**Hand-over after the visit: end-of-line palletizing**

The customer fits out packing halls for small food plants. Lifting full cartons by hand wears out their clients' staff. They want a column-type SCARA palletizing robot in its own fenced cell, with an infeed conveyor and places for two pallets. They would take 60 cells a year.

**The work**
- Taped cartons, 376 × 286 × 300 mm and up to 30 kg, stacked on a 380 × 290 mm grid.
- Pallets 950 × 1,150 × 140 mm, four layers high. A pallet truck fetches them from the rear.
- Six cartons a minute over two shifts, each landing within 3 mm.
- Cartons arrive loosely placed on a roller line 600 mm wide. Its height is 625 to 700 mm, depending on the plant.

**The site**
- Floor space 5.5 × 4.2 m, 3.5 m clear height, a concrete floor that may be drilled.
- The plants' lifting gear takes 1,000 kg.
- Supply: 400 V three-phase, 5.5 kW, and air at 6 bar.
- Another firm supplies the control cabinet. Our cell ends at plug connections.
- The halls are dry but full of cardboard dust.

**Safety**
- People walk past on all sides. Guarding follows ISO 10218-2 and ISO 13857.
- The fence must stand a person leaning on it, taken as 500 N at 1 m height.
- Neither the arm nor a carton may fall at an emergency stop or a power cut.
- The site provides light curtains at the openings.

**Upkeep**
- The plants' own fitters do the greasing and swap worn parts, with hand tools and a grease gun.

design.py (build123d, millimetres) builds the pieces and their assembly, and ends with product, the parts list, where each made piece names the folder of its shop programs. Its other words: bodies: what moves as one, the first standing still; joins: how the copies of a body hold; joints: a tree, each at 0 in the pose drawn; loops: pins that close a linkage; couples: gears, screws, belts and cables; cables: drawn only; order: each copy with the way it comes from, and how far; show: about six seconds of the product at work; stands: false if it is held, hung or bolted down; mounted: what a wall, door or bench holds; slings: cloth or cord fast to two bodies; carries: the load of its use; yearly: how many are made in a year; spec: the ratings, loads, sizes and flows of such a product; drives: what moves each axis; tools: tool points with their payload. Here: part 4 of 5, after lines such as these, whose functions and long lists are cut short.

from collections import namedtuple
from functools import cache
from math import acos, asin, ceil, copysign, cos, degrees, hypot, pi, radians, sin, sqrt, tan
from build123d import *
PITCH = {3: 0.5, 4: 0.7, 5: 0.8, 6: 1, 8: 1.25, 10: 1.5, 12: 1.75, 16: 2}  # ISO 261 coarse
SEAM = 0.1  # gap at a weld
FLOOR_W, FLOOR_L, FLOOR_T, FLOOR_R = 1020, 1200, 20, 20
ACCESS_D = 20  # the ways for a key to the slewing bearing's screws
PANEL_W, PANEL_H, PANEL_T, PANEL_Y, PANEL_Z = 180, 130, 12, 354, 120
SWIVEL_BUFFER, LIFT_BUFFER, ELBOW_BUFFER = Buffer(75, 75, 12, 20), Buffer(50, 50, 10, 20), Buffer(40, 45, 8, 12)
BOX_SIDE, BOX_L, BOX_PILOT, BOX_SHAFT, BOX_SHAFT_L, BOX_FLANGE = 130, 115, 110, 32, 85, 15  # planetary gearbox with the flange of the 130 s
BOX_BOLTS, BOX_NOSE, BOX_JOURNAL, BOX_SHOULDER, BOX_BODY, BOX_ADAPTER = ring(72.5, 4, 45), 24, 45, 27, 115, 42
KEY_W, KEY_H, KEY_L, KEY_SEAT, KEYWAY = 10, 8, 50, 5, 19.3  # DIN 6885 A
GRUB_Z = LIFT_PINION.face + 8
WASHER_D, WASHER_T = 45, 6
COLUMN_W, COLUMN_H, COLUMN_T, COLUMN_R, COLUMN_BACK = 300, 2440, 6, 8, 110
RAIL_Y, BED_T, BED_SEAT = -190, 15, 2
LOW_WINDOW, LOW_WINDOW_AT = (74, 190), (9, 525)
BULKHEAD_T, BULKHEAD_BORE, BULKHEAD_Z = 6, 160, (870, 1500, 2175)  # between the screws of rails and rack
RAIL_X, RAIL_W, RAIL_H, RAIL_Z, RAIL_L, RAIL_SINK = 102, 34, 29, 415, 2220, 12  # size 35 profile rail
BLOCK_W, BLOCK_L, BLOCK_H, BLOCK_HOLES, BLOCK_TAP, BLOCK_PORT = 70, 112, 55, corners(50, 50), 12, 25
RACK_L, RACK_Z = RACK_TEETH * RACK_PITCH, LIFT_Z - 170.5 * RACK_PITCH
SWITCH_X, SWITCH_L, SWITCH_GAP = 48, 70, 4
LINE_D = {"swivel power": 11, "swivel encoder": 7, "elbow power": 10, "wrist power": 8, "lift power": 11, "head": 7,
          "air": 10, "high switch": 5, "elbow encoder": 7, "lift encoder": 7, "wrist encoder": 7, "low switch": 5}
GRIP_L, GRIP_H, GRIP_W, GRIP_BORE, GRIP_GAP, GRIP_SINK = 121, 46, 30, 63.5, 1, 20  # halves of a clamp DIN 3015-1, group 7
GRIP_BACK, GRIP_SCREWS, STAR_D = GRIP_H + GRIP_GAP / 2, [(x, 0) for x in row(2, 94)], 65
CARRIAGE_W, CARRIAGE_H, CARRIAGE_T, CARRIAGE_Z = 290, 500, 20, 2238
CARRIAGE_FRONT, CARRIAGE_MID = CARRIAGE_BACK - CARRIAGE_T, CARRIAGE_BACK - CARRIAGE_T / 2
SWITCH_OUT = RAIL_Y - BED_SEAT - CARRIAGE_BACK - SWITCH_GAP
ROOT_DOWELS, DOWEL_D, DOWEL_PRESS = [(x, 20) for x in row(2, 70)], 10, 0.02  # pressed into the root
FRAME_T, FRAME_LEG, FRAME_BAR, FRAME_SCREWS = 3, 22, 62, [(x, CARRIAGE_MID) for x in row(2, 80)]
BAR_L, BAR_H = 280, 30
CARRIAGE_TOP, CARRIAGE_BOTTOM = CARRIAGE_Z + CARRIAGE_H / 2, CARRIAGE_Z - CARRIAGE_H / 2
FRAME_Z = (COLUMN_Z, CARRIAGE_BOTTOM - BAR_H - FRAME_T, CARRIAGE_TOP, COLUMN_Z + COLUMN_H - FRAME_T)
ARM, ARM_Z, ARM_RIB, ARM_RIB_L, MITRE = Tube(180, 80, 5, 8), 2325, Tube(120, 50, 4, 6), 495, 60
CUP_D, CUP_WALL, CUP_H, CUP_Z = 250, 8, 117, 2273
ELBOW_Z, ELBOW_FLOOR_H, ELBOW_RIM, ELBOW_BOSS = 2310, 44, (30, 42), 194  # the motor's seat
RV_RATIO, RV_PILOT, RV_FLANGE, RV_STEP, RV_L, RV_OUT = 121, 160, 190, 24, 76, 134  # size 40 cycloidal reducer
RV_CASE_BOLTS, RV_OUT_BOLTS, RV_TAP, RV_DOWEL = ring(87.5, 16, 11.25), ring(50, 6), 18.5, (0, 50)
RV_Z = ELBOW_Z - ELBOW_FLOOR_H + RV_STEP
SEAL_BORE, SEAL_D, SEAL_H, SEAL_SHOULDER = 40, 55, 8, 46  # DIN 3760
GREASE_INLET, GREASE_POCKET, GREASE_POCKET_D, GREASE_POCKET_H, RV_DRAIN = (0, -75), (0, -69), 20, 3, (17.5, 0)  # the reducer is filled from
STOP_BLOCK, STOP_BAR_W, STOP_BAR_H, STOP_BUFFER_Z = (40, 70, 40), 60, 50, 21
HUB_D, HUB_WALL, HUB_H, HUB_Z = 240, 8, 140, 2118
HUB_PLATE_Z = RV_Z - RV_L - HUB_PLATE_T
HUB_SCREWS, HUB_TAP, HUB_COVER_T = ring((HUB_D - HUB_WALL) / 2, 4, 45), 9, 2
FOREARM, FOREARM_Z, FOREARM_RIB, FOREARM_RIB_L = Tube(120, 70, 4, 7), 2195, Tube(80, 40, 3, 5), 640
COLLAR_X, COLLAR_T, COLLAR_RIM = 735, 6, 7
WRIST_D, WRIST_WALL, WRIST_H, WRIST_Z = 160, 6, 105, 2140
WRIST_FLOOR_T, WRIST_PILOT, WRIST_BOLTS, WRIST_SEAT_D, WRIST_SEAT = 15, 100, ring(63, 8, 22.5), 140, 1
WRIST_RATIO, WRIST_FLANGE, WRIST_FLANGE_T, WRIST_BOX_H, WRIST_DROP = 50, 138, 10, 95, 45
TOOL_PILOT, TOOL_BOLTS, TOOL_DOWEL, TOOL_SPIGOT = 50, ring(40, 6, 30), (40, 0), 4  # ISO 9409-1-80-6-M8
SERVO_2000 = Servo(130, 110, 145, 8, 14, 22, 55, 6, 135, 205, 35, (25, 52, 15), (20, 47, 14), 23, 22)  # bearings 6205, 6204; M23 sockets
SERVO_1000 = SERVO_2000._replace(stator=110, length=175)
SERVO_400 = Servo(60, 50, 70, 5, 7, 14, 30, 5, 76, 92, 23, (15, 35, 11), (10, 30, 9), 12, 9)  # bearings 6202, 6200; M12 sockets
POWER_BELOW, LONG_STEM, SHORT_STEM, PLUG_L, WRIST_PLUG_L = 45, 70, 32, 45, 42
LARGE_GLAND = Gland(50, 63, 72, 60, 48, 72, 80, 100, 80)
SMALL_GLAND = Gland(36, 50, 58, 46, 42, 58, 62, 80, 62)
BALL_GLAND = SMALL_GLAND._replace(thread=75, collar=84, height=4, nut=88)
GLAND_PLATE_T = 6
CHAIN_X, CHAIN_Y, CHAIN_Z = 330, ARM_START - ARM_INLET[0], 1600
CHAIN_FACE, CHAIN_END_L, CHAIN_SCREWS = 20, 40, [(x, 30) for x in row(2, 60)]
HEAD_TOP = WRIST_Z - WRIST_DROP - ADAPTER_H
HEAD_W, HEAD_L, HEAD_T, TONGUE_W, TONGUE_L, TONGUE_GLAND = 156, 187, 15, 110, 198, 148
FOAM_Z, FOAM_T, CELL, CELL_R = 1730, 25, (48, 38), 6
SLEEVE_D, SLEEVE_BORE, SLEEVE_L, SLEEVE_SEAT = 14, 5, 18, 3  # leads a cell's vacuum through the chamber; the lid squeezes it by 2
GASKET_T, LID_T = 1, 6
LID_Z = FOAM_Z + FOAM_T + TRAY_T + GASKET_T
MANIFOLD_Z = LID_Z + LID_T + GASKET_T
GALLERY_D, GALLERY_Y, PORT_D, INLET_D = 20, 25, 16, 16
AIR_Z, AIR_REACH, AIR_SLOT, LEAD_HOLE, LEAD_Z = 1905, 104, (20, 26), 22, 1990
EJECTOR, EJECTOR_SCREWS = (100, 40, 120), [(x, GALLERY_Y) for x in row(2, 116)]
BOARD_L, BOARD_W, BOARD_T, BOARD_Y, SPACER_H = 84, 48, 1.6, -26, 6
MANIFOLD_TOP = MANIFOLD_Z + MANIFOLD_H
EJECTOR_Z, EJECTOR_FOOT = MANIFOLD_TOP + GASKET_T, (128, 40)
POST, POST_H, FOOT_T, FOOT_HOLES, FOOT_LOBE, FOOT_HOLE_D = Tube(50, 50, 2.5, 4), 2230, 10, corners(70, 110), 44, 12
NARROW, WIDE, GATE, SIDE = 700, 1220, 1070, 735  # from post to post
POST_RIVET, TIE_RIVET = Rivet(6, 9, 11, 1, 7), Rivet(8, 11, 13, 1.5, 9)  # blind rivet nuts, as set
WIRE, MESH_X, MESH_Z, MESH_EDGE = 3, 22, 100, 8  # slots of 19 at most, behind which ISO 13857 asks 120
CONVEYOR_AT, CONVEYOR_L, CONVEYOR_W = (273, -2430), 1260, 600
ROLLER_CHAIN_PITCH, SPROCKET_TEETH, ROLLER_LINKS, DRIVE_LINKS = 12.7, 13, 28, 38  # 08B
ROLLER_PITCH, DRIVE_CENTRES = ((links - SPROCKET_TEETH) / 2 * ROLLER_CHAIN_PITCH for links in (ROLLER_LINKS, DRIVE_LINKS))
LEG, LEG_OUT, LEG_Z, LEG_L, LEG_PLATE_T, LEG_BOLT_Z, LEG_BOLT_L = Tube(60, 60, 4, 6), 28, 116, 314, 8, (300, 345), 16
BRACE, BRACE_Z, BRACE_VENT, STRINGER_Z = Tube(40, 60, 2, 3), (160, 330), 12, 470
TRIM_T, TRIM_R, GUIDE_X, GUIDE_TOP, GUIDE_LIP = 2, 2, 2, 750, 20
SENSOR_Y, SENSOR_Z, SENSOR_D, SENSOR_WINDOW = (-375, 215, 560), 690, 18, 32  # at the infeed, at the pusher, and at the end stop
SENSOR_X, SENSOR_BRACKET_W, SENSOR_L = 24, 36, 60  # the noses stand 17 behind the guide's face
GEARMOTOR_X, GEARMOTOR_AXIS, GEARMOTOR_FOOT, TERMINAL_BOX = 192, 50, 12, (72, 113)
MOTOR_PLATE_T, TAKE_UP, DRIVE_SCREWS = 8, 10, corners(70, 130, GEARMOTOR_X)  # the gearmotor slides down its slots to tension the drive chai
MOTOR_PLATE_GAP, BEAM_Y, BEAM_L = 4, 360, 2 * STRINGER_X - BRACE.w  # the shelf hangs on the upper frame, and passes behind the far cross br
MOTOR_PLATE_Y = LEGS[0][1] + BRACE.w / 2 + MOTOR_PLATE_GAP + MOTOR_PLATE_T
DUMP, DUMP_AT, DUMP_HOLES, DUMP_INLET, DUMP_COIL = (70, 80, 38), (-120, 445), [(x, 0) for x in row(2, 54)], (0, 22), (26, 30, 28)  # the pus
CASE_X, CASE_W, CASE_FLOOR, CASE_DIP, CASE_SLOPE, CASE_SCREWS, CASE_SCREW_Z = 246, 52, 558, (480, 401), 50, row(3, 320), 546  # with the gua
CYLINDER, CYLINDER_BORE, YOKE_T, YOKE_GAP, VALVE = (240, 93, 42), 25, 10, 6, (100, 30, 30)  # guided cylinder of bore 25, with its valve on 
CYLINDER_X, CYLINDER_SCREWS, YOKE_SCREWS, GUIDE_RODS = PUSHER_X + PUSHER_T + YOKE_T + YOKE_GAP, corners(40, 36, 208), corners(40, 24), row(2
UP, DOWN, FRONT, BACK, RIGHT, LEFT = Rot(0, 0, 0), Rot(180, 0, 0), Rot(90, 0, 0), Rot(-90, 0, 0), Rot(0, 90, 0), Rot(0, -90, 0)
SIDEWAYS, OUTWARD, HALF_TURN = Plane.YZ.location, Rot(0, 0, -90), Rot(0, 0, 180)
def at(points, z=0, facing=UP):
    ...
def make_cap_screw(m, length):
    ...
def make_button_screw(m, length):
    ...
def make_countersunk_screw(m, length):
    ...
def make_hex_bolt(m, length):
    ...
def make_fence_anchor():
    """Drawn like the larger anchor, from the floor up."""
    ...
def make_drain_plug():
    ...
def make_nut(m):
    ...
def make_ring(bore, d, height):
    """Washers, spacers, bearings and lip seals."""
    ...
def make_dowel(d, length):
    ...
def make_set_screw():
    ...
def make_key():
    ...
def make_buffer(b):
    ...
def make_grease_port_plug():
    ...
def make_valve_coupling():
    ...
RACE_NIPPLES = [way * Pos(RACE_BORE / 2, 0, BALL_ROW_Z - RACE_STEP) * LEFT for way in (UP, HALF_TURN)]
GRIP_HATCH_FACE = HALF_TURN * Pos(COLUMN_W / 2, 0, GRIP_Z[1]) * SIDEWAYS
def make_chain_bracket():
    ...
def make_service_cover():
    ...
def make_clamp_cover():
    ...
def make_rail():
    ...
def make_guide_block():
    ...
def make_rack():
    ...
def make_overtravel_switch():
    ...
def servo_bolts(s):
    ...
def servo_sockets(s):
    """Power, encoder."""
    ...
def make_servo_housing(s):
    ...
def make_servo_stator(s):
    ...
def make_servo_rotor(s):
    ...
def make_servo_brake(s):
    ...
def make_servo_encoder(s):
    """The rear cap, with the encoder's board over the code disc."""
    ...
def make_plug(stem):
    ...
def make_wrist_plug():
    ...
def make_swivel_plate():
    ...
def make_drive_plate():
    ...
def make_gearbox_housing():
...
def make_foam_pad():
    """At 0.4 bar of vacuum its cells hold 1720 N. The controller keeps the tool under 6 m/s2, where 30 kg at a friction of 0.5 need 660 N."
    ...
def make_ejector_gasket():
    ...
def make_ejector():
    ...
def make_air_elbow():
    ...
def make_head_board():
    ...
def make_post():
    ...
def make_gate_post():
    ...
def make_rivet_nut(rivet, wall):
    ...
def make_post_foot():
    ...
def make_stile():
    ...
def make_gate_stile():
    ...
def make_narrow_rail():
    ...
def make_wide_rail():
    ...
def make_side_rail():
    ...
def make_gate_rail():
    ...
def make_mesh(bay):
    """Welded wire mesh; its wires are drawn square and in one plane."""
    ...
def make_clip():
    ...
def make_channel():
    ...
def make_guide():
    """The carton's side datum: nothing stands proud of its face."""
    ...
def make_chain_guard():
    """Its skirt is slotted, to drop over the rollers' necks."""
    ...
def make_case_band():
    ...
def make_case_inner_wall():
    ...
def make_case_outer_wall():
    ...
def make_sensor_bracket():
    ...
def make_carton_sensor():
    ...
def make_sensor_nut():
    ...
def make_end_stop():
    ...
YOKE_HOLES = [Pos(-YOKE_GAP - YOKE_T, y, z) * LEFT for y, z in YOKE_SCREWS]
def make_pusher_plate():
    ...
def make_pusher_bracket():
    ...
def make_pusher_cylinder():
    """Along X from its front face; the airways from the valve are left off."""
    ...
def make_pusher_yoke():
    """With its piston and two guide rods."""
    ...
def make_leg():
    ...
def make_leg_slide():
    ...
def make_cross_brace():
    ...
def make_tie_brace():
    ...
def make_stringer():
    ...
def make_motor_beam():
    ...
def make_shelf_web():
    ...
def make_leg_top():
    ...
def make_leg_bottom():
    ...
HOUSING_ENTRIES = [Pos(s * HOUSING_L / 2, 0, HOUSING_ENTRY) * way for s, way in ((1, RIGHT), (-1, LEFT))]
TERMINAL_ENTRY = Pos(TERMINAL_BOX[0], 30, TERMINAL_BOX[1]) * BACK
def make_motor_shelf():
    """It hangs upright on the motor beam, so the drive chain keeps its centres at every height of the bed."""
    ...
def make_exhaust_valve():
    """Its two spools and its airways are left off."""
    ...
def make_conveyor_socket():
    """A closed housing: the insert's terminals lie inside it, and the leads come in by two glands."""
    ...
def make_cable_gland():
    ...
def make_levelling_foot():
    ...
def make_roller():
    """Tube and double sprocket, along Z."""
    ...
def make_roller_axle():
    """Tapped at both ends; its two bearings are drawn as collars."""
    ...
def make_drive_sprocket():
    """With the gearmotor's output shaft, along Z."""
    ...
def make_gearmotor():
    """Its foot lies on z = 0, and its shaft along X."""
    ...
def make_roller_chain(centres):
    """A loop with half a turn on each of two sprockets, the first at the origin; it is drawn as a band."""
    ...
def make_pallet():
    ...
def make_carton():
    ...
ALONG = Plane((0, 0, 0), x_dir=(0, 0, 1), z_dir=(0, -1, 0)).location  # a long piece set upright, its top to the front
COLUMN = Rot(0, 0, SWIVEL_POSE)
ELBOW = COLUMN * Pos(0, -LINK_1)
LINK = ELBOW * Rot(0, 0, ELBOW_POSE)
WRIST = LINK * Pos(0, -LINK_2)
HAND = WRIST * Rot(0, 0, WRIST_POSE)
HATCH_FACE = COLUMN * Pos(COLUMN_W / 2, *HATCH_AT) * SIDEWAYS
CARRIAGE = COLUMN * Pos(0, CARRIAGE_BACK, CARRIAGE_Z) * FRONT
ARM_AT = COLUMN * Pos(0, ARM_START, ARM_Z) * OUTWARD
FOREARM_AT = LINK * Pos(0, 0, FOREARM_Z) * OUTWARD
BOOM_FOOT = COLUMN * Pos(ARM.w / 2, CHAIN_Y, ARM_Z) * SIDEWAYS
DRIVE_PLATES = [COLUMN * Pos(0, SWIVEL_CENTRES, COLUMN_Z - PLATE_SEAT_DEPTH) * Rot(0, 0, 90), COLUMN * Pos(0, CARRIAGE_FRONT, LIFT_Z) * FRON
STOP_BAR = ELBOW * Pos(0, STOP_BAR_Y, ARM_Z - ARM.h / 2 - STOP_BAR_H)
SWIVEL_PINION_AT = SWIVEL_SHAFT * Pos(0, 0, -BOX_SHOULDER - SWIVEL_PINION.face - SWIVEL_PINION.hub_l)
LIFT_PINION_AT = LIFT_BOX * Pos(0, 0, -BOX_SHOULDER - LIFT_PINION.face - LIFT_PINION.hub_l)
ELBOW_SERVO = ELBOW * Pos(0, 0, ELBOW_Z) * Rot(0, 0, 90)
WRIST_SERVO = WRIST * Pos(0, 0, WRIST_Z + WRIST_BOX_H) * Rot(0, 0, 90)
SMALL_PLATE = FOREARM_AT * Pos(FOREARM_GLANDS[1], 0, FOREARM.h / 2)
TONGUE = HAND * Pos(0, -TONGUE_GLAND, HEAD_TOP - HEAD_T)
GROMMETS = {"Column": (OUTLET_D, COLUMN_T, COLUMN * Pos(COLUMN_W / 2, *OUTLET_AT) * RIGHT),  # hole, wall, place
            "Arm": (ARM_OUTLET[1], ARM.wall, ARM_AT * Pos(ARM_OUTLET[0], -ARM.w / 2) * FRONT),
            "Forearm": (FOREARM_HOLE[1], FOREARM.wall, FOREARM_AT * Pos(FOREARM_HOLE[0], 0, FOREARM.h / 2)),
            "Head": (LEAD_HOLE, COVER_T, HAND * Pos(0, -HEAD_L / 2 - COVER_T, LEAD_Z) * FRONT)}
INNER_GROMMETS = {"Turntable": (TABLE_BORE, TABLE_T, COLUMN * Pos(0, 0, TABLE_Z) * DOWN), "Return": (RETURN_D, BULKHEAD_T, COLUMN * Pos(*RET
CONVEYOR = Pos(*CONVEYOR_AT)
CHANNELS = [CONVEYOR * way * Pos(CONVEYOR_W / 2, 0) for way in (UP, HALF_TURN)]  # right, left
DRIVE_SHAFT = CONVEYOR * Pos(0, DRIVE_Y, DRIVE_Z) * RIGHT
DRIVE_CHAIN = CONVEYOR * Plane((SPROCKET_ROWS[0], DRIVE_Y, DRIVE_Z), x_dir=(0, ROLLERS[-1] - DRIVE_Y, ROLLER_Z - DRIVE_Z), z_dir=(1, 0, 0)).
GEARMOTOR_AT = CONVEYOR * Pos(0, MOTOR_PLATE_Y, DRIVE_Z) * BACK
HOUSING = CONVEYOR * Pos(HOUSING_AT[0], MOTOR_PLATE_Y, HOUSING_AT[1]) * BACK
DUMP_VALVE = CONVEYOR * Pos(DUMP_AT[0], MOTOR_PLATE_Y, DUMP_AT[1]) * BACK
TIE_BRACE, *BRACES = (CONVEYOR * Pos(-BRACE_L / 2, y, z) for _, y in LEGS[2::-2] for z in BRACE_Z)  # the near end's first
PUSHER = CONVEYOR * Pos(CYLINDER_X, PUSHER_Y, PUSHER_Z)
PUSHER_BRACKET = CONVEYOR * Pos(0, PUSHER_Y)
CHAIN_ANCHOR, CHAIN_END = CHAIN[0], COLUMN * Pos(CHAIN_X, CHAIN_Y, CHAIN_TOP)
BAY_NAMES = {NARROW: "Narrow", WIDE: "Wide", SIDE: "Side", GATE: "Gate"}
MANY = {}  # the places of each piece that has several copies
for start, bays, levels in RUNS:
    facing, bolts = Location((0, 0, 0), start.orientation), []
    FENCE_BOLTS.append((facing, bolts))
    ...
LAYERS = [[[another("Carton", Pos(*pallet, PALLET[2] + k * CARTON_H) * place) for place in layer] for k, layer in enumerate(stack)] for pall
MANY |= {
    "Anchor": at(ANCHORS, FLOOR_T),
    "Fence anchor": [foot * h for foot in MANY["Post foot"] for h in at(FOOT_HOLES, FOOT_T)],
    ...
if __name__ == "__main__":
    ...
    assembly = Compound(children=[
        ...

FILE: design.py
        COLUMN * GRIP_HATCH_FACE * make_clamp_cover(),  # Clamp cover-1
        COLUMN * make_chain_bracket(),  # Chain bracket-1
        HATCH_FACE * make_service_cover(),  # Service cover-1
        *[place * make_button_screw(5, 8) for place in MANY["Hatch screw"]],  # Hatch screw
        *[place * make_rail() for place in MANY["Rail"]],  # Rail
        *[place * make_cap_screw(8, 30) for place in MANY["Rail screw"]],  # Rail screw
        COLUMN * Pos(0, RAIL_Y, RACK_Z) * ALONG * make_rack(),  # Rack-1
        *[place * make_cap_screw(8, 35) for place in MANY["Rack screw"]],  # Rack screw
        *[place * make_overtravel_switch() for place in MANY["Overtravel switch"]],  # Overtravel switch
        *[place * make_guide_block() for place in MANY["Guide block"]],  # Guide block
        *[place * make_gearbox_housing() for place in MANY["Gearbox housing"]],  # Gearbox housing
        *[place * make_gearbox_output() for place in MANY["Gearbox output"]],  # Gearbox output
        *[place * make_gearbox_sun() for place in MANY["Gearbox sun"]],  # Gearbox sun
        *[place * make_key() for place in MANY["Key"]],  # Key
        DRIVE_PLATES[0] * make_swivel_plate(),  # Swivel plate-1
        DRIVE_PLATES[1] * make_drive_plate(),  # Drive plate-1
        *[place * make_cap_screw(8, 20) for place in MANY["Gearbox screw"]],  # Gearbox screw
        *[place * make_ring(10.5, 20, 2) for place in MANY["Drive plate washer"]],  # Drive plate washer
        *[place * make_cap_screw(10, 35) for place in MANY["Drive plate screw"]],  # Drive plate screw
        SWIVEL_PINION_AT * make_swivel_pinion(),  # Swivel pinion-1
        SWIVEL_PINION_AT * DOWN * make_pinion_washer(),  # Pinion washer-1
        SWIVEL_PINION_AT * DOWN * Pos(0, 0, WASHER_T) * make_cap_screw(10, 25),  # Pinion screw-1
        LIFT_PINION_AT * make_lift_pinion(),  # Lift pinion-1
        LIFT_PINION_AT * Pos(BOX_SHAFT / 2 - KEY_SEAT + KEY_H + 8, 0, GRUB_Z) * RIGHT * make_set_screw(),  # Set screw-1
        *[place * make_servo_housing(SERVO_2000) for place in MANY["Servo housing"]],  # Servo housing
        *[place * make_servo_stator(SERVO_2000) for place in MANY["Servo stator"]],  # Servo stator
        *[place * make_servo_rotor(SERVO_2000) for place in MANY["Servo rotor"]],  # Servo rotor
        *[place * make_servo_brake(SERVO_2000) for place in MANY["Servo brake"]],  # Servo brake
        *[place * make_servo_encoder(SERVO_2000) for place in MANY["Servo encoder"]],  # Servo encoder
        *[place * make_ring(*SERVO_2000.front) for place in MANY["Servo front bearing"]],  # Servo front bearing
        *[place * make_ring(*SERVO_2000.rear) for place in MANY["Servo rear bearing"]],  # Servo rear bearing
        *[place * make_cap_screw(8, 25) for place in MANY["Motor screw"]],  # Motor screw
        *[place * make_plug(LONG_STEM) for place in MANY["Motor plug"]],  # Motor plug
        CARRIAGE * make_carriage_plate(),  # Carriage plate-1
        *[place * make_cap_screw(8, 20) for place in MANY["Block screw"]],  # Block screw
        *[place * make_side_cover() for place in MANY["Side cover"]],  # Side cover
        *[place * make_button_screw(5, 12) for place in MANY["Side cover screw"]],  # Side cover screw
        *[place * make_bellows_frame() for place in MANY["Bellows frame"]],  # Bellows frame
        COLUMN * Pos(0, CARRIAGE_MID, CARRIAGE_BOTTOM - BAR_H) * make_bellows_bar(),  # Bellows bar-1
        *[place * make_cap_screw(5, 12) for place in MANY["Frame screw"]],  # Frame screw
        *[place * make_striker() for place in MANY["Striker"]],  # Striker
        *[place * make_cap_screw(5, 50) for place in MANY["Bar screw"]],  # Bar screw
        *[place * make_cap_screw(5, 20) for place in MANY["Striker screw"]],  # Striker screw
        COLUMN * Pos(0, 0, FRAME_Z[0] + FRAME_T) * make_bellows(FRAME_Z[1] - FRAME_Z[0] - FRAME_T),  # Lower bellows-1
        COLUMN * Pos(0, 0, FRAME_Z[2] + FRAME_T) * make_bellows(FRAME_Z[3] - FRAME_Z[2] - FRAME_T),  # Upper bellows-1
        CARRIAGE * Pos(0, 0, CARRIAGE_T) * make_arm_root(),  # Arm root-1
        *[place * make_dowel(DOWEL_D, 35) for place in MANY["Root dowel"]],  # Root dowel
        *[place * make_cap_screw(12, 25) for place in MANY["Root screw"]],  # Root screw
        ARM_AT * make_arm_tube(),  # Arm tube-1
        ARM_AT * Pos(0, 0, -(ARM.h + ARM_RIB.h) / 2) * make_arm_stiffener(),  # Arm stiffener-1
        ELBOW * Pos(0, 0, CUP_Z) * make_elbow_cup(),  # Elbow cup-1
        ELBOW * Pos(0, 0, ELBOW_Z - ELBOW_FLOOR_H) * make_elbow_floor(),  # Elbow floor-1
        STOP_BAR * make_stop_bar(),  # Stop bar-1
        *[place * make_buffer(ELBOW_BUFFER) for place in MANY["Elbow buffer"]],  # Elbow buffer
        LINK * Pos(0, -(HUB_D + STOP_BLOCK[1]) / 2 - SEAM, FOREARM_Z + FOREARM.h / 2) * make_stop_block(),  # Stop block-1
        ELBOW * Pos(0, 0, RV_Z + 1) * make_ring(SEAL_BORE, SEAL_D, SEAL_H),  # Lip seal-1
        ELBOW * Pos(0, 0, RV_Z) * make_reducer_case(),  # Reducer case-1
        LINK * Pos(0, 0, RV_Z) * make_reducer_output(),  # Reducer output-1
        LINK * Pos(*RV_DRAIN, RV_Z - RV_L) * DOWN * make_drain_plug(),  # Drain plug-1
        ELBOW_SERVO * Pos(0, 0, RV_Z - ELBOW_Z) * make_reducer_input(),  # Reducer input-1
        ELBOW * Pos(0, 0, RV_Z - 53) * DOWN * make_cap_screw(6, 30),  # Input gear screw-1
        ELBOW * Pos(0, 0, RV_Z - 9.9) * make_reducer_o_ring(),  # Reducer O-ring-1
        *[place * make_cap_screw(8, 40) for place in MANY["Reducer screw"]],  # Reducer screw
        ELBOW_SERVO * make_servo_housing(SERVO_1000),  # Elbow motor housing-1
        ELBOW_SERVO * make_servo_stator(SERVO_1000),  # Elbow stator-1
        ELBOW_SERVO * make_servo_rotor(SERVO_1000),  # Elbow rotor-1
        ELBOW_SERVO * make_servo_brake(SERVO_1000),  # Elbow brake-1
        ELBOW_SERVO * make_servo_encoder(SERVO_1000),  # Elbow encoder-1
        ELBOW_SERVO * Pos(0, 0, 2) * make_ring(*SERVO_1000.front),  # Elbow front bearing-1
        ELBOW_SERVO * Pos(0, 0, SERVO_1000.stator) * make_ring(*SERVO_1000.rear),  # Elbow rear bearing-1
        WRIST_SERVO * make_servo_housing(SERVO_400),  # Wrist motor housing-1
        WRIST_SERVO * make_servo_stator(SERVO_400),  # Wrist stator-1
        WRIST_SERVO * make_servo_rotor(SERVO_400),  # Wrist rotor-1
        WRIST_SERVO * make_servo_encoder(SERVO_400),  # Wrist encoder-1

        WRIST_SERVO * Pos(0, 0, 2) * make_ring(*SERVO_400.front),  # Wrist front bearing-1
        WRIST_SERVO * Pos(0, 0, SERVO_400.stator) * make_ring(*SERVO_400.rear),  # Wrist rear bearing-1
        *[place * make_plug(SHORT_STEM) for place in MANY["Elbow plug"]],  # Elbow plug
        *[place * make_wrist_plug() for place in MANY["Wrist plug"]],  # Wrist plug
        *[place * make_cap_screw(5, 16) for place in MANY["Wrist motor screw"]],  # Wrist motor screw
        LINK * Pos(0, 0, HUB_Z) * make_hub(),  # Hub-1
        LINK * Pos(0, 0, HUB_PLATE_Z) * make_hub_plate(),  # Hub plate-1
        LINK * Pos(*RV_DOWEL, RV_Z - RV_L - 12) * make_dowel(8, 20),  # Hub dowel-1
        *[place * make_cap_screw(12, 40) for place in MANY["Hub screw"]],  # Hub screw
        LINK * Pos(0, 0, HUB_Z - HUB_COVER_T) * make_hub_cover(),  # Hub cover-1
        *[place * make_button_screw(4, 8) for place in MANY["Hub cover screw"]],  # Hub cover screw
        LINK * Pos(0, 0, HUB_Z + HUB_H) * make_dust_ring(),  # Dust ring-1
        FOREARM_AT * make_forearm_tube(),  # Forearm tube-1
        FOREARM_AT * Pos(0, 0, -(FOREARM.h + FOREARM_RIB.h) / 2) * make_forearm_stiffener(),  # Forearm stiffener-1
        FOREARM_AT * Pos(COLLAR_X, 0) * SIDEWAYS * make_forearm_collar(),  # Forearm collar-1
        WRIST * Pos(0, 0, WRIST_Z) * make_wrist_cup(),  # Wrist cup-1
        WRIST * Pos(0, 0, WRIST_Z - WRIST_SEAT) * make_wrist_floor(),  # Wrist floor-1
        WRIST * Pos(0, 0, WRIST_Z) * make_wrist_gearbox(),  # Wrist gearbox-1
        HAND * Pos(0, 0, WRIST_Z) * make_wrist_output(),  # Wrist output-1
        WRIST_SERVO * Pos(0, 0, -WRIST_BOX_H) * make_wrist_sun(),  # Wrist sun-1
        *[place * make_cap_screw(5, 20) for place in MANY["Wrist screw"]],  # Wrist screw
        COLUMN * Pos(0, CHAIN_Y, ARM_Z) * make_boom(),  # Boom-1
        BOOM_FOOT * make_boom_flange(),  # Boom flange-1
        CHAIN_END * Pos(0, -CHAIN_FACE) * FRONT * make_hanger(),  # Hanger-1
        *[place * make_cap_screw(5, 10) for place in MANY["Boom screw"]],  # Boom screw
        CHAIN_ANCHOR * make_chain_anchor(),  # Chain anchor-1
        *[place * make_chain_link() for place in MANY["Chain link"]],  # Chain link
        CHAIN_END * make_chain_end(),  # Chain end-1
        *[place * make_button_screw(5, 10) for place in MANY["Chain screw"]],  # Chain screw
        *[place * make_large_gland_plate() for place in MANY["Large gland plate"]],  # Large gland plate
        SMALL_PLATE * make_small_gland_plate(),  # Small gland plate-1
        *[place * make_gland(LARGE_GLAND, GLAND_PLATE_T) for place in MANY["Large gland"]],  # Large gland
        SMALL_PLATE * Pos(0, 0, GLAND_PLATE_T) * make_gland(SMALL_GLAND, GLAND_PLATE_T),  # Small gland-1
        TONGUE * Pos(0, 0, HEAD_T) * make_ball_gland(),  # Ball gland-1
        TONGUE * Pos(0, 0, HEAD_T / 2) * make_gland_ball(),  # Gland ball-1
        TONGUE * DOWN * make_gland_nut(BALL_GLAND),  # Ball gland nut-1
        *[place * make_gland_nut(LARGE_GLAND) for place in MANY["Large gland nut"]],  # Large gland nut
        SMALL_PLATE * DOWN * make_gland_nut(SMALL_GLAND),  # Small gland nut-1
        *[place * make_button_screw(4, 10) for place in MANY["Gland screw"]],  # Gland screw
        GROMMETS["Column"][2] * make_grommet(*GROMMETS["Column"][:2]),  # Column grommet-1
        GROMMETS["Arm"][2] * make_grommet(*GROMMETS["Arm"][:2]),  # Arm grommet-1
        GROMMETS["Forearm"][2] * make_grommet(*GROMMETS["Forearm"][:2]),  # Forearm grommet-1
        GROMMETS["Head"][2] * make_grommet(*GROMMETS["Head"][:2]),  # Head grommet-1
        INNER_GROMMETS["Turntable"][2] * make_grommet(*INNER_GROMMETS["Turntable"][:2]),  # Turntable grommet-1
        INNER_GROMMETS["Return"][2] * make_grommet(*INNER_GROMMETS["Return"][:2]),  # Return grommet-1
        *[place * make_grommet(BULKHEAD_BORE, BULKHEAD_T) for place in MANY["Bulkhead trim"]],  # Bulkhead trim
        COLUMN * Pos(COLUMN_W / 2, *LOW_WINDOW_AT) * SIDEWAYS * make_window_trim(),  # Window trim-1
        *[place * make_grease_port_plug() for place in MANY["Grease port plug"]],  # Grease port plug
        HAND * Pos(0, 0, HEAD_TOP) * make_tool_adapter(),  # Tool adapter-1
        HAND * Pos(*TOOL_DOWEL, HEAD_TOP - HEAD_T) * make_dowel(8, 50),  # Tool dowel-1
        HAND * Pos(0, 0, HEAD_TOP - HEAD_T) * make_head_plate(),  # Head plate-1
        *[place * make_cap_screw(8, 55) for place in MANY["Tool screw"]],  # Tool screw
        *[place * make_cheek() for place in MANY["Cheek"]],  # Cheek
        *[place * make_cheek_rib() for place in MANY["Cheek rib"]],  # Cheek rib
        *[place * make_button_screw(6, 20) for place in MANY["Cheek screw"]],  # Cheek screw
        HAND * make_front_cover(),  # Front cover-1
        HAND * HALF_TURN * make_rear_cover(),  # Rear cover-1
        *[place * make_button_screw(4, 8) for place in MANY["Cover screw"]],  # Cover screw
        HAND * Pos(0, 0, MANIFOLD_Z) * make_manifold(),  # Manifold-1
        *[place * make_end_gasket() for place in MANY["End gasket"]],  # End gasket
        *[place * make_end_cap() for place in MANY["End cap"]],  # End cap
        *[place * make_cap_screw(4, 16) for place in MANY["End cap screw"]],  # End cap screw
        HAND * Pos(0, 0, LID_Z + LID_T) * make_manifold_gasket(),  # Manifold gasket-1
        HAND * Pos(0, 0, LID_Z) * make_lid(),  # Lid-1
        *[place * make_cap_screw(6, 16) for place in MANY["Lid screw"]],  # Lid screw
        HAND * Pos(0, 0, LID_Z - GASKET_T) * make_tray_gasket(),  # Tray gasket-1
        HAND * Pos(0, 0, FOAM_Z + FOAM_T) * make_tray(),  # Tray-1
        *[place * make_cap_screw(4, 20) for place in MANY["Tray screw"]],  # Tray screw
        *[place * make_check_valve() for place in MANY["Check valve"]],  # Check valve
        *[place * make_ring(SLEEVE_BORE, SLEEVE_D, SLEEVE_L) for place in MANY["Probe sleeve"]],  # Probe sleeve
        *[place * make_vacuum_switch() for place in MANY["Vacuum switch"]],  # Vacuum switch
        HAND * Pos(0, 0, FOAM_Z) * make_foam_pad(),  # Foam pad-1
        HAND * Pos(0, GALLERY_Y, MANIFOLD_TOP) * make_ejector_gasket(),  # Ejector gasket-1
        HAND * Pos(0, GALLERY_Y, EJECTOR_Z) * make_ejector(),  # Ejector-1
        *[place * make_cap_screw(4, 12) for place in MANY["Ejector screw"]],  # Ejector screw
        HAND * Pos(0, GALLERY_Y - EJECTOR[1] / 2, AIR_Z) * FRONT * make_air_elbow(),  # Air elbow-1
        HAND * Pos(0, BOARD_Y, MANIFOLD_TOP + SPACER_H) * make_head_board(),  # Head board-1
        *[place * make_ring(3.2, 6, SPACER_H) for place in MANY["Board spacer"]],  # Board spacer
        *[place * make_cap_screw(3, 14) for place in MANY["Board screw"]],  # Board screw
        *[place * make_post_foot() for place in MANY["Post foot"]],  # Post foot
        *[place * make_fence_anchor() for place in MANY["Fence anchor"]],  # Fence anchor
        *[place * make_post() for place in MANY["Post"]],  # Post
        *[place * make_gate_post() for place in MANY["Gate post"]],  # Gate post
        *[place * make_stile() for place in MANY["Stile"]],  # Stile
        *[place * make_gate_stile() for place in MANY["Gate stile"]],  # Gate stile
        *[place * make_narrow_rail() for place in MANY["Narrow rail"]],  # Narrow rail
        *[place * make_wide_rail() for place in MANY["Wide rail"]],  # Wide rail
        *[place * make_side_rail() for place in MANY["Side rail"]],  # Side rail
        *[place * make_gate_rail() for place in MANY["Gate rail"]],  # Gate rail
        *[place * make_mesh(NARROW) for place in MANY["Narrow mesh"]],  # Narrow mesh
        *[place * make_mesh(WIDE) for place in MANY["Wide mesh"]],  # Wide mesh
        *[place * make_mesh(SIDE) for place in MANY["Side mesh"]],  # Side mesh
        *[place * make_mesh(GATE) for place in MANY["Gate mesh"]],  # Gate mesh
        *[place * make_clip() for place in MANY["Clip"]],  # Clip
        *[place * make_cap_screw(6, 16) for place in MANY["Fence screw"]],  # Fence screw
        *[place * make_rivet_nut(POST_RIVET, POST.wall) for place in MANY["Rivet nut"]],  # Rivet nut
        *[place * make_leg() for place in MANY["Leg"]],  # Leg
        *[place * make_leg_slide() for place in MANY["Leg slide"]],  # Leg slide
        *[place * make_hex_bolt(8, LEG_BOLT_L) for place in MANY["Leg bolt"]],  # Leg bolt
        *[place * make_leg_top() for place in MANY["Leg top"]],  # Leg top
        *[place * make_leg_bottom() for place in MANY["Leg bottom"]],  # Leg bottom
        *[place * make_cross_brace() for place in MANY["Cross brace"]],  # Cross brace
        TIE_BRACE * make_tie_brace(),  # Tie brace-1
        *[place * make_hex_bolt(8, 20) for place in MANY["Tie bolt"]],  # Tie bolt
        *[place * make_rivet_nut(TIE_RIVET, BRACE.wall) for place in MANY["Tie nut"]],  # Tie nut
        *[place * make_stringer() for place in MANY["Stringer"]],  # Stringer
        CONVEYOR * Pos(-BEAM_L / 2, BEAM_Y, STRINGER_Z) * make_motor_beam(),  # Motor beam-1
        *[place * make_shelf_web() for place in MANY["Shelf web"]],  # Shelf web
        *[place * make_levelling_foot() for place in MANY["Levelling foot"]],  # Levelling foot
        *[place * make_nut(16) for place in MANY["Foot nut"]],  # Foot nut
        CONVEYOR * Pos(0, MOTOR_PLATE_Y) * FRONT * make_motor_shelf(),  # Motor shelf-1
        GEARMOTOR_AT * make_gearmotor(),  # Gearmotor-1
        *[place * make_ring(6.4, 12, 1.6) for place in MANY["Gearmotor washer"]],  # Gearmotor washer
        *[place * make_cap_screw(6, 20) for place in MANY["Gearmotor screw"]],  # Gearmotor screw
        HOUSING * make_conveyor_socket(),  # Conveyor socket-1
        *[place * make_cap_screw(5, 10) for place in MANY["Housing screw"]],  # Housing screw
        *[place * make_cable_gland() for place in MANY["Cable gland"]],  # Cable gland
        DUMP_VALVE * make_exhaust_valve(),  # Exhaust valve-1
        *[place * make_cap_screw(5, 45) for place in MANY["Valve screw"]],  # Valve screw
        DUMP_VALVE * Pos(*DUMP_INLET, DUMP[2]) * make_valve_coupling(),  # Valve coupling-1
        *[place * make_channel() for place in MANY["Channel"]],  # Channel
        *[place * make_cap_screw(8, 12) for place in MANY["Leg screw"]],  # Leg screw
        *[place * make_roller() for place in MANY["Roller"]],  # Roller
        *[place * make_roller_axle() for place in MANY["Roller axle"]],  # Roller axle
        DRIVE_SHAFT * make_drive_sprocket(),  # Drive sprocket-1
        *[place * make_cap_screw(8, 16) for place in MANY["Roller screw"]],  # Roller screw
        *[place * make_roller_chain(ROLLER_PITCH) for place in MANY["Roller chain"]],  # Roller chain
        DRIVE_CHAIN * make_roller_chain(DRIVE_CENTRES),  # Drive chain-1
        CONVEYOR * make_case_band(),  # Case band-1
        CONVEYOR * Pos(CASE_X - TRIM_T, 0) * SIDEWAYS * make_case_inner_wall(),  # Case inner wall-1
        CONVEYOR * Pos(CASE_X + CASE_W, 0) * SIDEWAYS * make_case_outer_wall(),  # Case outer wall-1
        *[place * make_button_screw(6, 12) for place in MANY["Case screw"]],  # Case screw
        *[place * make_nut(6) for place in MANY["Case nut"]],  # Case nut
        CHANNELS[0] * make_chain_guard(),  # Chain guard-1
        CHANNELS[1] * make_guide(),  # Guide-1
        *[place * make_sensor_bracket() for place in MANY["Sensor bracket"]],  # Sensor bracket
        *[place * make_carton_sensor() for place in MANY["Carton sensor"]],  # Carton sensor
        *[place * make_wrist_plug() for place in MANY["Sensor plug"]],  # Sensor plug
        *[place * make_sensor_nut() for place in MANY["Sensor nut"]],  # Sensor nut
        PUSHER_BRACKET * make_pusher_bracket(),  # Pusher bracket-1
        PUSHER * make_pusher_cylinder(),  # Pusher cylinder-1
        PUSHER * make_pusher_yoke(),  # Pusher yoke-1
        *[place * make_cap_screw(6, 16) for place in MANY["Cylinder screw"]],  # Cylinder screw
        CONVEYOR * make_pusher_plate(),  # Pusher plate-1
        *[place * make_countersunk_screw(5, 12) for place in MANY["Pusher screw"]],  # Pusher screw
        CONVEYOR * make_end_stop(),  # End stop-1
        *[place * make_button_screw(6, 12) for place in MANY["Trim screw"]],  # Trim screw
        *[place * make_nut(6) for place in MANY["Trim nut"]],  # Trim nut
        *[place * make_button_screw(6, 16) for place in MANY["End stop screw"]],  # End stop screw
        *[place * make_nut(6) for place in MANY["End stop nut"]],  # End stop nut
        *[place * make_pallet() for place in MANY["Pallet"]],  # Pallet
        *[place * make_carton() for place in MANY["Carton"]],  # Carton
    ])

# ---------------------------------------------------------------- pieces
S235, ALUMINIUM, SHEET, STAINLESS = "mild steel S235", "aluminium 6061-T6", "steel DC01", "stainless steel 304"
WHITE, YELLOW, FENCE_YELLOW, GREY, BLACK = "#e9ebee paint", "#fadc28 paint", "#f5dc28 paint", "#44464e paint", "#121212 paint"


def made(material, finish, *names):
    return {name: {"folder": name.lower().replace(" ", "_"), "material": material, "finish": finish} for name in names}


def bought(what, finish, grams, material="steel", threads=(), **more):
    return {"bought": what, "finish": finish, "material": material, "grams": grams, **({"threads": list(threads)} if threads else {}), **more}


def thread(places, d, length, pitch=None, male=False):
    """From each place along its own -Z."""
    return [{"male": male, "d": d, "pitch": pitch or PITCH[d], "from": tuple(h.position), "to": tuple((h * Pos(0, 0, -length)).position)} for h in places]


def servo(name, s, what, grams, housing):
    power, encoder = [thread([h * Pos(0, 0, 12)], s.socket, 12, 1, True) for h in servo_sockets(s)]
    shares = {housing: (BLACK, 0.24, "aluminium", power), "stator": ("copper", 0.42), "rotor": ("steel", 0.26, "steel", thread([Pos(0, 0, -s.shaft_l) * DOWN], s.key, 16)), "encoder": ("black plastic", 0.04, "aluminium", encoder),
              "front bearing": ("steel", 0.02), "rear bearing": ("steel", 0.02)}
    return {f"{name} {part}": bought(what, finish, round(grams * share), *more) for part, (finish, share, *more) in shares.items()}


SERVO_BIG = "AC servo motor 130 frame, 2 kW, 6.4 Nm, 3000 rpm, 400 V 5.5 A, 24 V spring brake 12 Nm, thermal protector, 23-bit absolute encoder"
SERVO_ELBOW = "AC servo motor 130 frame, 1 kW, 3.2 Nm, 3000 rpm, 400 V 2.8 A, 24 V spring brake 6 Nm, thermal protector, 23-bit absolute encoder"
GEARBOX = "planetary gearbox for the 130 frame, two stages (25:1 on the swivel, 16:1 on the lift), 3 arcmin, 300 Nm and 600 at an emergency stop, shaft 32 on taper roller bearings for 9 kN radial"
REDUCER = "cycloidal reducer, size 40, 121:1, 412 Nm, with angular-contact main bearings"
WRIST_BOX = "planetary gearbox with flange output and crossed-roller bearing, 50:1, 130 Nm"
SLEWING_RING = "slewing bearing, sealed four-point, race 400, hardened outer gear module 4 x 126"
GUIDE = f"linear guide, size 35, rail {RAIL_L} with two sealed ball blocks"
ROLLER = "conveyor roller 50 x 600 with double sprocket 08B x 13 and ball bearings"
GEARMOTOR = "three-phase gear motor 400 V 120 W, 90 rpm, with thermal protector and sprocket 08B x 13"
GUIDED_CYLINDER = "guided air cylinder 25 x 200, 6 bar, with 5/2 valve 24 V 1 W, throttles and two reed switches"
BALL_JOINT = f"ball-joint conduit gland M{BALL_GLAND.thread} x 1.5, tilts 35 degrees"
ENERGY_CHAIN = "energy chain 25 x 80, pitch 47; end brackets with brass thread inserts and strain-relief combs"
FASTENERS = {  # on all that moves, screws go in with medium thread locker, and dowels (m6 in H7) with retaining compound
    "ISO4762 M3x14": ["Board screw"], "ISO4762 M4x12": ["Socket screw", "Ejector screw"], "ISO4762 M4x16": ["End cap screw"], "ISO4762 M4x20": ["Tray screw"],
    "ISO4762 M5x12": ["Frame screw"], "ISO4762 M5x16": ["Wrist motor screw"], "ISO4762 M5x20": ["Wrist screw", "Striker screw"], "ISO4762 M5x45": ["Valve screw"], "ISO4762 M5x50": ["Bar screw"],
    "ISO4762 M5x10": ["Boom screw", "Housing screw"], "ISO4762 M6x16": ["Lid screw", "Cylinder screw", "Fence screw"], "ISO4762 M6x20": ["Gearmotor screw"], "ISO4762 M6x30": ["Input gear screw"],
    "ISO4762 M6x80": ["Clamp screw"], "ISO4762 M8x12": ["Leg screw"], "ISO4762 M8x16": ["Roller screw"], "ISO4762 M8x20": ["Gearbox screw", "Block screw"], "ISO4762 M8x25": ["Motor screw"], "ISO4762 M8x30": ["Rail screw"],
    "ISO4762 M8x35": ["Rack screw"], "ISO4762 M8x40": ["Reducer screw"], "ISO4762 M8x55": ["Tool screw"], "ISO4762 M10x25": ["Pinion screw"], "ISO4762 M10x35": ["Drive plate screw"],
    "ISO4762 M10x50": ["Race screw"], "ISO4762 M12x25": ["Base screw", "Root screw"], "ISO4762 M12x40": ["Hub screw"], "ISO4762 M12x55": ["Gear ring screw"],
    "ISO7380 M4x8": ["Hub cover screw", "Cover screw"], "ISO7380 M4x10": ["Gland screw"], "ISO7380 M5x8": ["Hatch screw", "Hand cover screw", "Lead clip screw"], "ISO7380 M5x10": ["Chain screw"],
    "ISO7380 M5x12": ["Side cover screw"], "ISO7380 M6x10": ["Earth screw"], "ISO7380 M6x12": ["Trim screw", "Case screw"], "ISO7380 M6x16": ["End stop screw"], "ISO7380 M6x20": ["Cheek screw"],
    "ISO10642 M5x12": ["Pusher screw"], "ISO4017 M8x16": ["Leg bolt"], "ISO4017 M8x20": ["Tie bolt"], "ISO4017 M16x40": ["Base bolt"], "ISO4026 M6x8": ["Set screw"],
    "ISO7089 M6": ["Gearmotor washer"], "ISO7089 M10": ["Drive plate washer"], "ISO7089 M16": ["Base washer"], "ISO4032 M6": ["Trim nut", "End stop nut", "Case nut"], "ISO4032 M16": ["Foot nut"],
    "ISO2338 8x20": ["Hub dowel"], "ISO2338 8x50": ["Tool dowel"], "ISO2338 10x35": ["Root dowel"],
}
PIECES = {
    **made(S235, WHITE, "Base flange", "Drum", "Deck", "Bearing seat", "Base rib", "Socket panel", "Swivel stop", "Turntable", "Swivel lug", "Left wall", "Right wall", "Rail bed", "Bulkhead", "Gusset",
           "Column cap", "Lifting boss", "Lift stop", "Clamp bar", "Clamp bridge", "Chain bracket", "Boom", "Boom flange", "Hanger", "Bellows frame", "Large gland plate", "Small gland plate"),
    **made(S235, YELLOW, "Floor plate", "Carriage plate", "Arm root", "Arm tube", "Arm stiffener", "Elbow cup", "Elbow floor", "Stop bar", "Stop block", "Hub", "Hub plate", "Forearm tube",
           "Forearm stiffener", "Forearm collar", "Wrist cup", "Wrist floor"),
    **made(SHEET, WHITE, "Service cover", "Clamp cover", "Side cover", "Hand cover", "Chain guard", "Case band", "Case inner wall", "Case outer wall"), **made(SHEET, YELLOW, "Hub cover"),
    **made(S235, "blackened steel", "Swivel plate", "Drive plate"),
    **made("case-hardening steel 16MnCr5", "steel", "Swivel pinion", "Lift pinion"), **made(S235, "zinc steel", "Pinion washer", "Striker"), **made(S235, "#6e747c paint", "Clip"),
    **made(ALUMINIUM, "aluminium", "Bellows bar", "Manifold", "Lid", "Tray"), **made(ALUMINIUM, WHITE, "Tool adapter", "Head plate", "Cheek", "Cheek rib"), **made(ALUMINIUM, "#e0142d paint", "End cap"),
    **made("aluminium 5052-H32", WHITE, "Front cover", "Rear cover"),
    **made("rubber NBR", "black rubber", "End gasket", "Manifold gasket", "Tray gasket", "Ejector gasket"), **made("foam", "black foam", "Foam pad"), **made("felt", "black felt", "Dust ring"),
    **made("FR4", "green", "Head board"),
    **made(S235, FENCE_YELLOW, "Post foot", "Post", "Gate post", "Stile", "Gate stile", "Narrow rail", "Wide rail", "Side rail", "Gate rail"),
    **made(S235, GREY, "Leg", "Leg slide", "Leg top", "Leg bottom", "Cross brace", "Tie brace", "Stringer", "Motor beam", "Shelf web", "Motor shelf", "Pusher bracket"),
    **made(STAINLESS, "stainless steel", "Channel", "Guide", "Sensor bracket", "End stop", "Pusher plate"),
    **{name: {"bought": size} for size, names in FASTENERS.items() for name in names},
    **servo("Servo", SERVO_2000, SERVO_BIG, 8200, "housing"), "Servo brake": bought(SERVO_BIG, "steel", 1600),
    **servo("Elbow", SERVO_1000, SERVO_ELBOW, 6200, "motor housing"), "Elbow brake": bought(SERVO_ELBOW, "steel", 1400),
    **servo("Wrist", SERVO_400, "AC servo motor 60 frame, 400 W, 1.27 Nm, 3000 rpm, 400 V 1.4 A, thermal protector, 23-bit absolute encoder", 1300, "motor housing"),
    "Gearbox housing": bought(GEARBOX, "aluminium", 5200, threads=thread(at(servo_bolts(SERVO_2000), BOX_L), 8, BOX_ADAPTER) + thread(at(BOX_BOLTS, 0, DOWN), 8, BOX_FLANGE)),
    "Gearbox output": bought(GEARBOX, "steel", 2300, threads=thread(at([(0, 0)], -BOX_SHAFT_L, DOWN), 10, 22)),
    "Gearbox sun": bought(GEARBOX, "steel", 500),
    "Reducer case": bought(REDUCER, "blackened steel", 3900),
    "Reducer output": bought(REDUCER, "steel", 5400, threads=thread(at(RV_OUT_BOLTS, -RV_L, DOWN), 12, 23) + thread(at([RV_DRAIN], -RV_L, DOWN), 8, 10, 1)),
    "Reducer input": bought(REDUCER, "steel", 450),
    "Wrist gearbox": bought(WRIST_BOX, "steel", 2400, threads=thread(at(servo_bolts(SERVO_400), WRIST_BOX_H), 5, 12)),
    "Wrist output": bought(WRIST_BOX, "steel", 2100, threads=thread(at(TOOL_BOLTS, -WRIST_DROP, DOWN), 8, 17)),
    "Wrist sun": bought(WRIST_BOX, "steel", 110),
    "Slewing gear": bought(SLEWING_RING, "steel", 26000),
    "Slewing race": bought(SLEWING_RING, "steel", 21000, threads=thread(RACE_NIPPLES, 6, 8)),
    "Rail": bought(GUIDE, "steel", 14030),
    "Guide block": bought(GUIDE, "steel", 1450, threads=thread(at(BLOCK_HOLES, BLOCK_H), 8, BLOCK_TAP)),
    "Rack": bought("gear rack, module 3, 30 x 30, hardened and ground", "steel", 11000),
    "Key": bought("parallel key DIN 6885 A 10 x 8 x 50", "steel", 30),
    "Lip seal": bought("shaft seal DIN 3760 A 40 x 55 x 8 NBR", "black rubber", 15, "rubber NBR"),
    "Reducer O-ring": bought("O-ring 154 x 3 NBR", "black rubber", 4, "rubber NBR"),
    **{name: bought(f"{kind} buffer {b.d} x {b.h} with M{b.m} stud{rating}", "black rubber", grams, "TPU", thread([UP], b.m, b.stud, male=True)) for name, b, kind, rating, grams in (
        ("Swivel buffer", SWIVEL_BUFFER, "cellular polyurethane", ", 600 J in 52 of stroke, 30 kN", 260), ("Buffer", LIFT_BUFFER, "cellular polyurethane", ", 175 J in 35 of stroke, 13 kN", 85),
        ("Elbow buffer", ELBOW_BUFFER, "urethane", ", 225 J in 18 of stroke, 25 kN", 85))},
    "Anchor": bought("wedge anchor M16 x 145 with nut and washer", "zinc steel", 130, threads=thread([UP], 16, FLOOR_T, male=True)),  # the mass above the floor
    "Fence anchor": bought("wedge anchor M10 x 90 with nut and washer, for 4 kN of pull in cracked concrete", "zinc steel", 33, threads=thread([UP], 10, FOOT_T, male=True)),
    "Grease nipple": bought("grease nipple DIN 71412 A M6", "zinc steel", 3, threads=thread([UP], 6, 5.5, male=True)),
    "Drain plug": bought("screw plug DIN 906 M8 x 1", "zinc steel", 2, threads=thread([UP], 8, 8, 1, True)),
    "Access plug": bought(f"rubber blanking plug for a hole of {ACCESS_D}", "#e9ebee rubber", 2.5, "rubber EPDM"),
    "Overtravel switch": bought("inductive proximity switch M12 x 1, 24 V, normally closed, range 6 on all metals", "brass", 45, "brass", thread([Pos(0, 0, -SWITCH_OUT)], 12, SWITCH_L - SWITCH_OUT, 1, True)),
    "Socket": bought("heavy-duty bulkhead socket, size 10B, keyed; 18 poles and earth, 500 V 16 A, or 42 poles for the signals", "grey paint", 180, "aluminium"),
    "Conveyor socket": bought("heavy-duty socket in a closed surface housing, size 10B, IP65, keyed; 18 poles and earth, 500 V 16 A, two entries M20", "grey paint", 260, "aluminium", thread(HOUSING_ENTRIES, 20, 3.5, 1.5)),
    "Cable gland": bought("cable gland M20 x 1.5 with strain relief, insert for one lead of 8 or five of 4.5", "black plastic", 10, "PA6", thread([UP], 20, 6, 1.5, True)),
    "Air coupling": bought("air bulkhead coupling M16 x 1.5 for tube 10", "brass", 70, "brass", thread([UP], 16, PANEL_T + 10, 1.5, True)),
    "Exhaust valve": bought("safety exhaust and soft-start valve G1/4, 3/2, two monitored channels (category 3, PL d), 24 V 2 x 2 W, with silencer and push-in outlet for tube 6", "aluminium", 650, "aluminium",
                            thread(at([DUMP_INLET], DUMP[2]), 13, 12, 1.337)),
    "Valve coupling": bought("air coupling G1/4", "brass", 40, "brass", thread([UP], 13, 9, 1.337, True)),
    "Clamp half": bought(f"half of a pipe clamp DIN 3015-1, group 7, for {GRIP_BORE}", "green plastic", 70, "PP"),
    "Cable star": bought(f"rubber cable star {STAR_D} x {GRIP_W}, slit, for {len(LINE_D)} lines", "black rubber", 90, "rubber EPDM"),
    "Lead clip": bought("rubber-lined P-clip DIN 3016 for a lead of 5", "zinc steel", 5),
    "Sensor plug": bought("straight plug M12, keyed, 4 poles", "light grey plastic", 20, "PA6", thread([Pos(0, 0, 12)], 12, 10, 1)),
    "Motor plug": bought("angled servo plug M23, keyed, long, 630 V 28 A", "black plastic", 130, "zinc", thread([DOWN], 23, 13, 1)),
    "Elbow plug": bought("angled servo plug M23, keyed, short, 630 V 28 A", "black plastic", 100, "zinc", thread([DOWN], 23, 13, 1)),
    "Wrist plug": bought("straight plug M12, keyed; S-coded 630 V 12 A, or 8 poles for the encoder", "black plastic", 25, "zinc", thread([Pos(0, 0, 12)], SERVO_400.socket, 10, 1)),
    "Lower bellows": bought("folding way cover, coated fabric, 48 folds, lower", "black fabric", 1100, "fabric"),
    "Upper bellows": bought("folding way cover, coated fabric, 48 folds, upper", "black fabric", 1100, "fabric"),
    "Chain link": bought(ENERGY_CHAIN, "black plastic", 60, "PA6-GF30"),
    **{name: bought(ENERGY_CHAIN, "black plastic", 50, "PA6-GF30", thread([Pos(x, -CHAIN_FACE, z) * FRONT for x, z in CHAIN_SCREWS], 5, 7)) for name in ("Chain anchor", "Chain end")},
    **{f"{size} gland": bought(f"conduit gland M{g.thread} x 1.5", "black plastic", 70, "PA6", thread([UP], g.thread, GLAND_PLATE_T + 7, 1.5, True)) for size, g in (("Large", LARGE_GLAND), ("Small", SMALL_GLAND))},
    "Ball gland": bought(BALL_JOINT, "black plastic", 45, "PA6", thread([UP], BALL_GLAND.thread, HEAD_T + 7, 1.5, True)),
    "Gland ball": bought(BALL_JOINT, "black plastic", 70, "PA6"),
    **{f"{size} gland nut": bought(f"gland locknut M{g.thread} x 1.5", "black plastic", 12, "PA6", thread([DOWN], g.thread, 6, 1.5)) for size, g in (("Large", LARGE_GLAND), ("Small", SMALL_GLAND), ("Ball", BALL_GLAND))},
    "Ejector": bought("multi-stage vacuum ejector 6 bar, 680 l/min free and 130 at 0.4 bar of vacuum, with silencer, vacuum valve (normally open) and blow-off valve 24 V 1.5 W", "black plastic", 780, "aluminium",
                      thread([Pos(0, -EJECTOR[1] / 2, AIR_Z - EJECTOR_Z) * FRONT], 13, 12, 1.337)),
    "Air elbow": bought("long push-in elbow G1/4 for tube 10", "black plastic", 60, "brass", thread([UP], 13, 9, 1.337, True)),
    "Check valve": bought("vacuum flow check valve M6, shuts at 15 l/min and then leaks 3", "brass", 3, "brass", thread([UP], 6, 6, male=True)),
    "Vacuum switch": bought("vacuum switch M5 with sealing ring, 24 V 20 mA, PNP, closes at 0.3 bar of vacuum", "black plastic", 10, "brass", thread([UP], 5, 4, male=True)),
    "Probe sleeve": bought(f"rubber tube {SLEEVE_D} x {SLEEVE_BORE}, cut {SLEEVE_L} long", "black rubber", 3, "rubber NBR"),
    "Board spacer": bought("nylon spacer 6 x 3.2 x 6", "white plastic", 0.2, "PA6"),
    **{f"{kind} mesh": bought(f"welded wire mesh {MESH_X} x {MESH_Z} x {WIRE}, cut for a bay of {bay}", FENCE_YELLOW, round((bay - 70) * (3 if bay == GATE else 7.1)), S235) for bay, kind in BAY_NAMES.items()},
    **{name: bought(f"blind rivet nut M{r.m}, flat head, grip 0.5 to 3", "zinc steel", grams, threads=thread([Pos(0, 0, r.thread - r.length)], r.m, r.thread), set=True)
       for name, r, grams in (("Rivet nut", POST_RIVET, 4), ("Tie nut", TIE_RIVET, 6))},
    "Levelling foot": bought("levelling foot 100, M16", "zinc steel", 650, threads=thread([Pos(0, 0, 150)], 16, 120, male=True)),
    "Roller": bought(ROLLER, "stainless steel", 1500),
    "Roller axle": bought(ROLLER, "zinc steel", 850, threads=thread([Pos(0, 0, CONVEYOR_W / 2), Pos(0, 0, -CONVEYOR_W / 2) * DOWN], 8, 16)),

    "Gearmotor": bought(GEARMOTOR, GREY, 5500, threads=thread(at(DRIVE_SCREWS, 0, DOWN), 6, GEARMOTOR_FOOT) + thread([TERMINAL_ENTRY], 20, 8, 1.5)),
    "Drive sprocket": bought(GEARMOTOR, "steel", 380),
    "Pusher cylinder": bought(GUIDED_CYLINDER, "aluminium", 2100, "aluminium", thread(at(CYLINDER_SCREWS, -CYLINDER[2] / 2, DOWN), 6, 12)),
    "Pusher yoke": bought(GUIDED_CYLINDER, "steel", 1250, threads=thread(YOKE_HOLES, 5, YOKE_T)),
    "Carton sensor": bought("photoelectric sensor M18, diffuse, 24 V, range 300", "brass", 60, "brass", thread([UP], SENSOR_D, TRIM_T + 5, 1, True) + thread([Pos(0, 0, SENSOR_L + 12)], 12, 12, 1, True)),
    "Sensor nut": bought("sensor locknut M18 x 1", "brass", 8, "brass", thread([DOWN], SENSOR_D, 4, 1)),
    **{f"{name} grommet": bought(f"rubber grommet for a hole of {d} in a wall of {t:g}", "black rubber", round(d * (t + 12) / 70, 1), "rubber EPDM") for name, (d, t, _) in (GROMMETS | INNER_GROMMETS).items()},
    "Bulkhead trim": bought(f"rubber edge trim for a wall of {BULKHEAD_T}, cut to line a bore of {BULKHEAD_BORE}", "black rubber", 25, "rubber EPDM"),
    "Window trim": bought("rubber edge trim for a wall of 6", "black rubber", 28, "rubber EPDM"),
    "Grease port plug": bought("rubber blanking plug 50 x 56", "black rubber", 35, "rubber EPDM"),
    "Roller chain": bought(f"roller chain 08B, loop of {ROLLER_LINKS} links", "blackened steel", 245),
    "Drive chain": bought(f"roller chain 08B, loop of {DRIVE_LINKS} links", "blackened steel", 335),
    "Pallet": bought("nine-foot plastic pallet", "#1c3aa0 plastic", 9000, "HDPE", prop=True),
    "Carton": bought("shipping carton 380 x 290 x 300", "#ddb074 card", 400, "card", prop=True),
}


def each(*names):
    """All copies of these pieces; a name with its number stands for itself."""
    return [copy for name in names for copy in ([f"{name}-{k + 1}" for k in range(len(MANY.get(name, [UP])))] if name in PIECES else [name])]


def some(name, first, last):
    return each(name)[first - 1:last]


def spot(frame, x=0, y=0, z=0):
    return [round(v, 3) for v in (frame * Pos(x, y, z)).position]


def way(frame, x=0, y=0, z=0):
    return [round(v, 6) for v in ((frame * Pos(x, y, z)).position - frame.position).normalized()]


SERVO_FIXED = ("stator", "encoder", "front bearing", "rear bearing")
SWIVEL_MOTOR, LIFT_MOTOR = ([f"Servo {part}-{k}" for part in ("housing", "brake", *SERVO_FIXED)] for k in (1, 2))
ELBOW_MOTOR = [f"Elbow {part}-1" for part in ("motor housing", "brake", *SERVO_FIXED)]
WRIST_MOTOR = [f"Wrist {part}-1" for part in ("motor housing", *SERVO_FIXED)]
SWIVEL_MOUNT, LIFT_MOUNT = ([plate, *[copy for name in ("Gearbox screw", "Drive plate washer", "Drive plate screw") for copy in some(name, 4 * k - 3, 4 * k)]] for k, plate in ((1, "Swivel plate"), (2, "Drive plate")))
BODIES = {
    "frame": [],
    "column": each("Slewing race", "Race screw", "Turntable", "Swivel lug", "Left wall", "Right wall", "Rail bed", "Bulkhead", "Gusset", "Column cap", "Lift stop", "Buffer", "Swivel buffer", "Access plug", "Chain bracket",
                   "Service cover", "Hatch screw", "Rail", "Rail screw", "Rack", "Rack screw", "Overtravel switch", "Gearbox housing-1", *SWIVEL_MOTOR, "Bellows frame-1", "Bellows frame-4",
                   "Lower bellows", "Upper bellows", "Chain anchor", "Column grommet", "Window trim", *SWIVEL_MOUNT, *some("Grease nipple", 1, 2), *some("Motor screw", 1, 4), *some("Motor plug", 1, 2), "Frame screw",
                   *some("Chain screw", 1, 2), "Lifting boss", "Clamp bridge", *some("Clamp half", 3, 4), "Cable star-2", *some("Clamp screw", 3, 4), "Clamp cover", "Lead clip", "Lead clip screw",
                   "Turntable grommet", "Return grommet", "Bulkhead trim"),
    "swivel pinion": each("Gearbox output-1", "Key-1", "Swivel pinion", "Pinion washer", "Pinion screw"),
    "swivel rotor": each("Servo rotor-1", "Gearbox sun-1"),
    "carriage": each("Guide block", "Block screw", "Carriage plate", "Side cover", "Side cover screw", "Bellows frame-2", "Bellows frame-3", "Bellows bar", "Bar screw", "Gearbox housing-2", *LIFT_MOTOR,
                     "Arm root", "Root dowel", "Root screw", "Arm tube", "Arm stiffener", "Elbow cup", "Elbow floor", "Stop bar", "Elbow buffer", "Lip seal", "Reducer case", "Reducer O-ring", "Reducer screw",
                     *ELBOW_MOTOR, "Elbow plug", "Boom", "Boom flange", "Hanger", "Boom screw", "Chain end", "Arm grommet", "Large gland plate-1", "Large gland-1", "Large gland nut-1",
                     *LIFT_MOUNT, *some("Grease nipple", 3, 7), *some("Motor screw", 5, 12), *some("Motor plug", 3, 4), "Striker", "Striker screw", *some("Chain screw", 3, 4), *some("Gland screw", 1, 4)),
    "lift pinion": each("Gearbox output-2", "Key-2", "Lift pinion", "Set screw"),
    "lift rotor": each("Servo rotor-2", "Gearbox sun-2"),
    "forearm": each("Reducer output", "Drain plug", "Hub", "Hub plate", "Hub dowel", "Hub screw", "Hub cover", "Hub cover screw", "Dust ring", "Forearm tube", "Forearm stiffener", "Forearm collar", "Stop block",
                    "Wrist cup", "Wrist floor", "Wrist gearbox", "Wrist screw", *WRIST_MOTOR, "Wrist motor screw", "Wrist plug", "Large gland plate-2", "Large gland-2", "Large gland nut-2", "Small gland plate",
                    "Small gland-1", "Small gland nut-1", "Forearm grommet", *some("Gland screw", 5, 12)),
    "elbow rotor": each("Elbow rotor", "Reducer input", "Input gear screw"),
    "head": each("Wrist output", "Tool adapter", "Tool dowel", "Head plate", "Tool screw", "Ball gland", "Ball gland nut", "Cheek", "Cheek rib", "Cheek screw", "Front cover", "Rear cover", "Cover screw",
                 "Manifold", "End gasket", "End cap", "End cap screw", "Manifold gasket", "Lid", "Lid screw", "Tray gasket", "Tray", "Tray screw", "Check valve", "Foam pad", "Ejector gasket", "Ejector", "Ejector screw", "Air elbow",
                 "Probe sleeve", "Vacuum switch", "Head board", "Board spacer", "Board screw", "Head grommet"),
    "wrist rotor": each("Wrist rotor", "Wrist sun"),
    "gland ball": each("Gland ball"),
    **{f"chain {k + 1}": [link] for k, link in enumerate(each("Chain link"))},
    "conveyor drive": each("Drive sprocket"),
    "pusher": each("Pusher yoke", "Pusher plate", "Pusher screw"),
    **{f"roller {k + 1}": [roller] for k, roller in enumerate(each("Roller"))},
}


# ---------------------------------------------------------------- joints
def hinge(name, base, moves, frame, **more):
    return {"name": name, "type": "hinge", "on": base, "moves": moves, "at": spot(frame), "axis": way(frame, z=1), **more}


def swing(half, pose):
    return [-half - pose, half - pose]
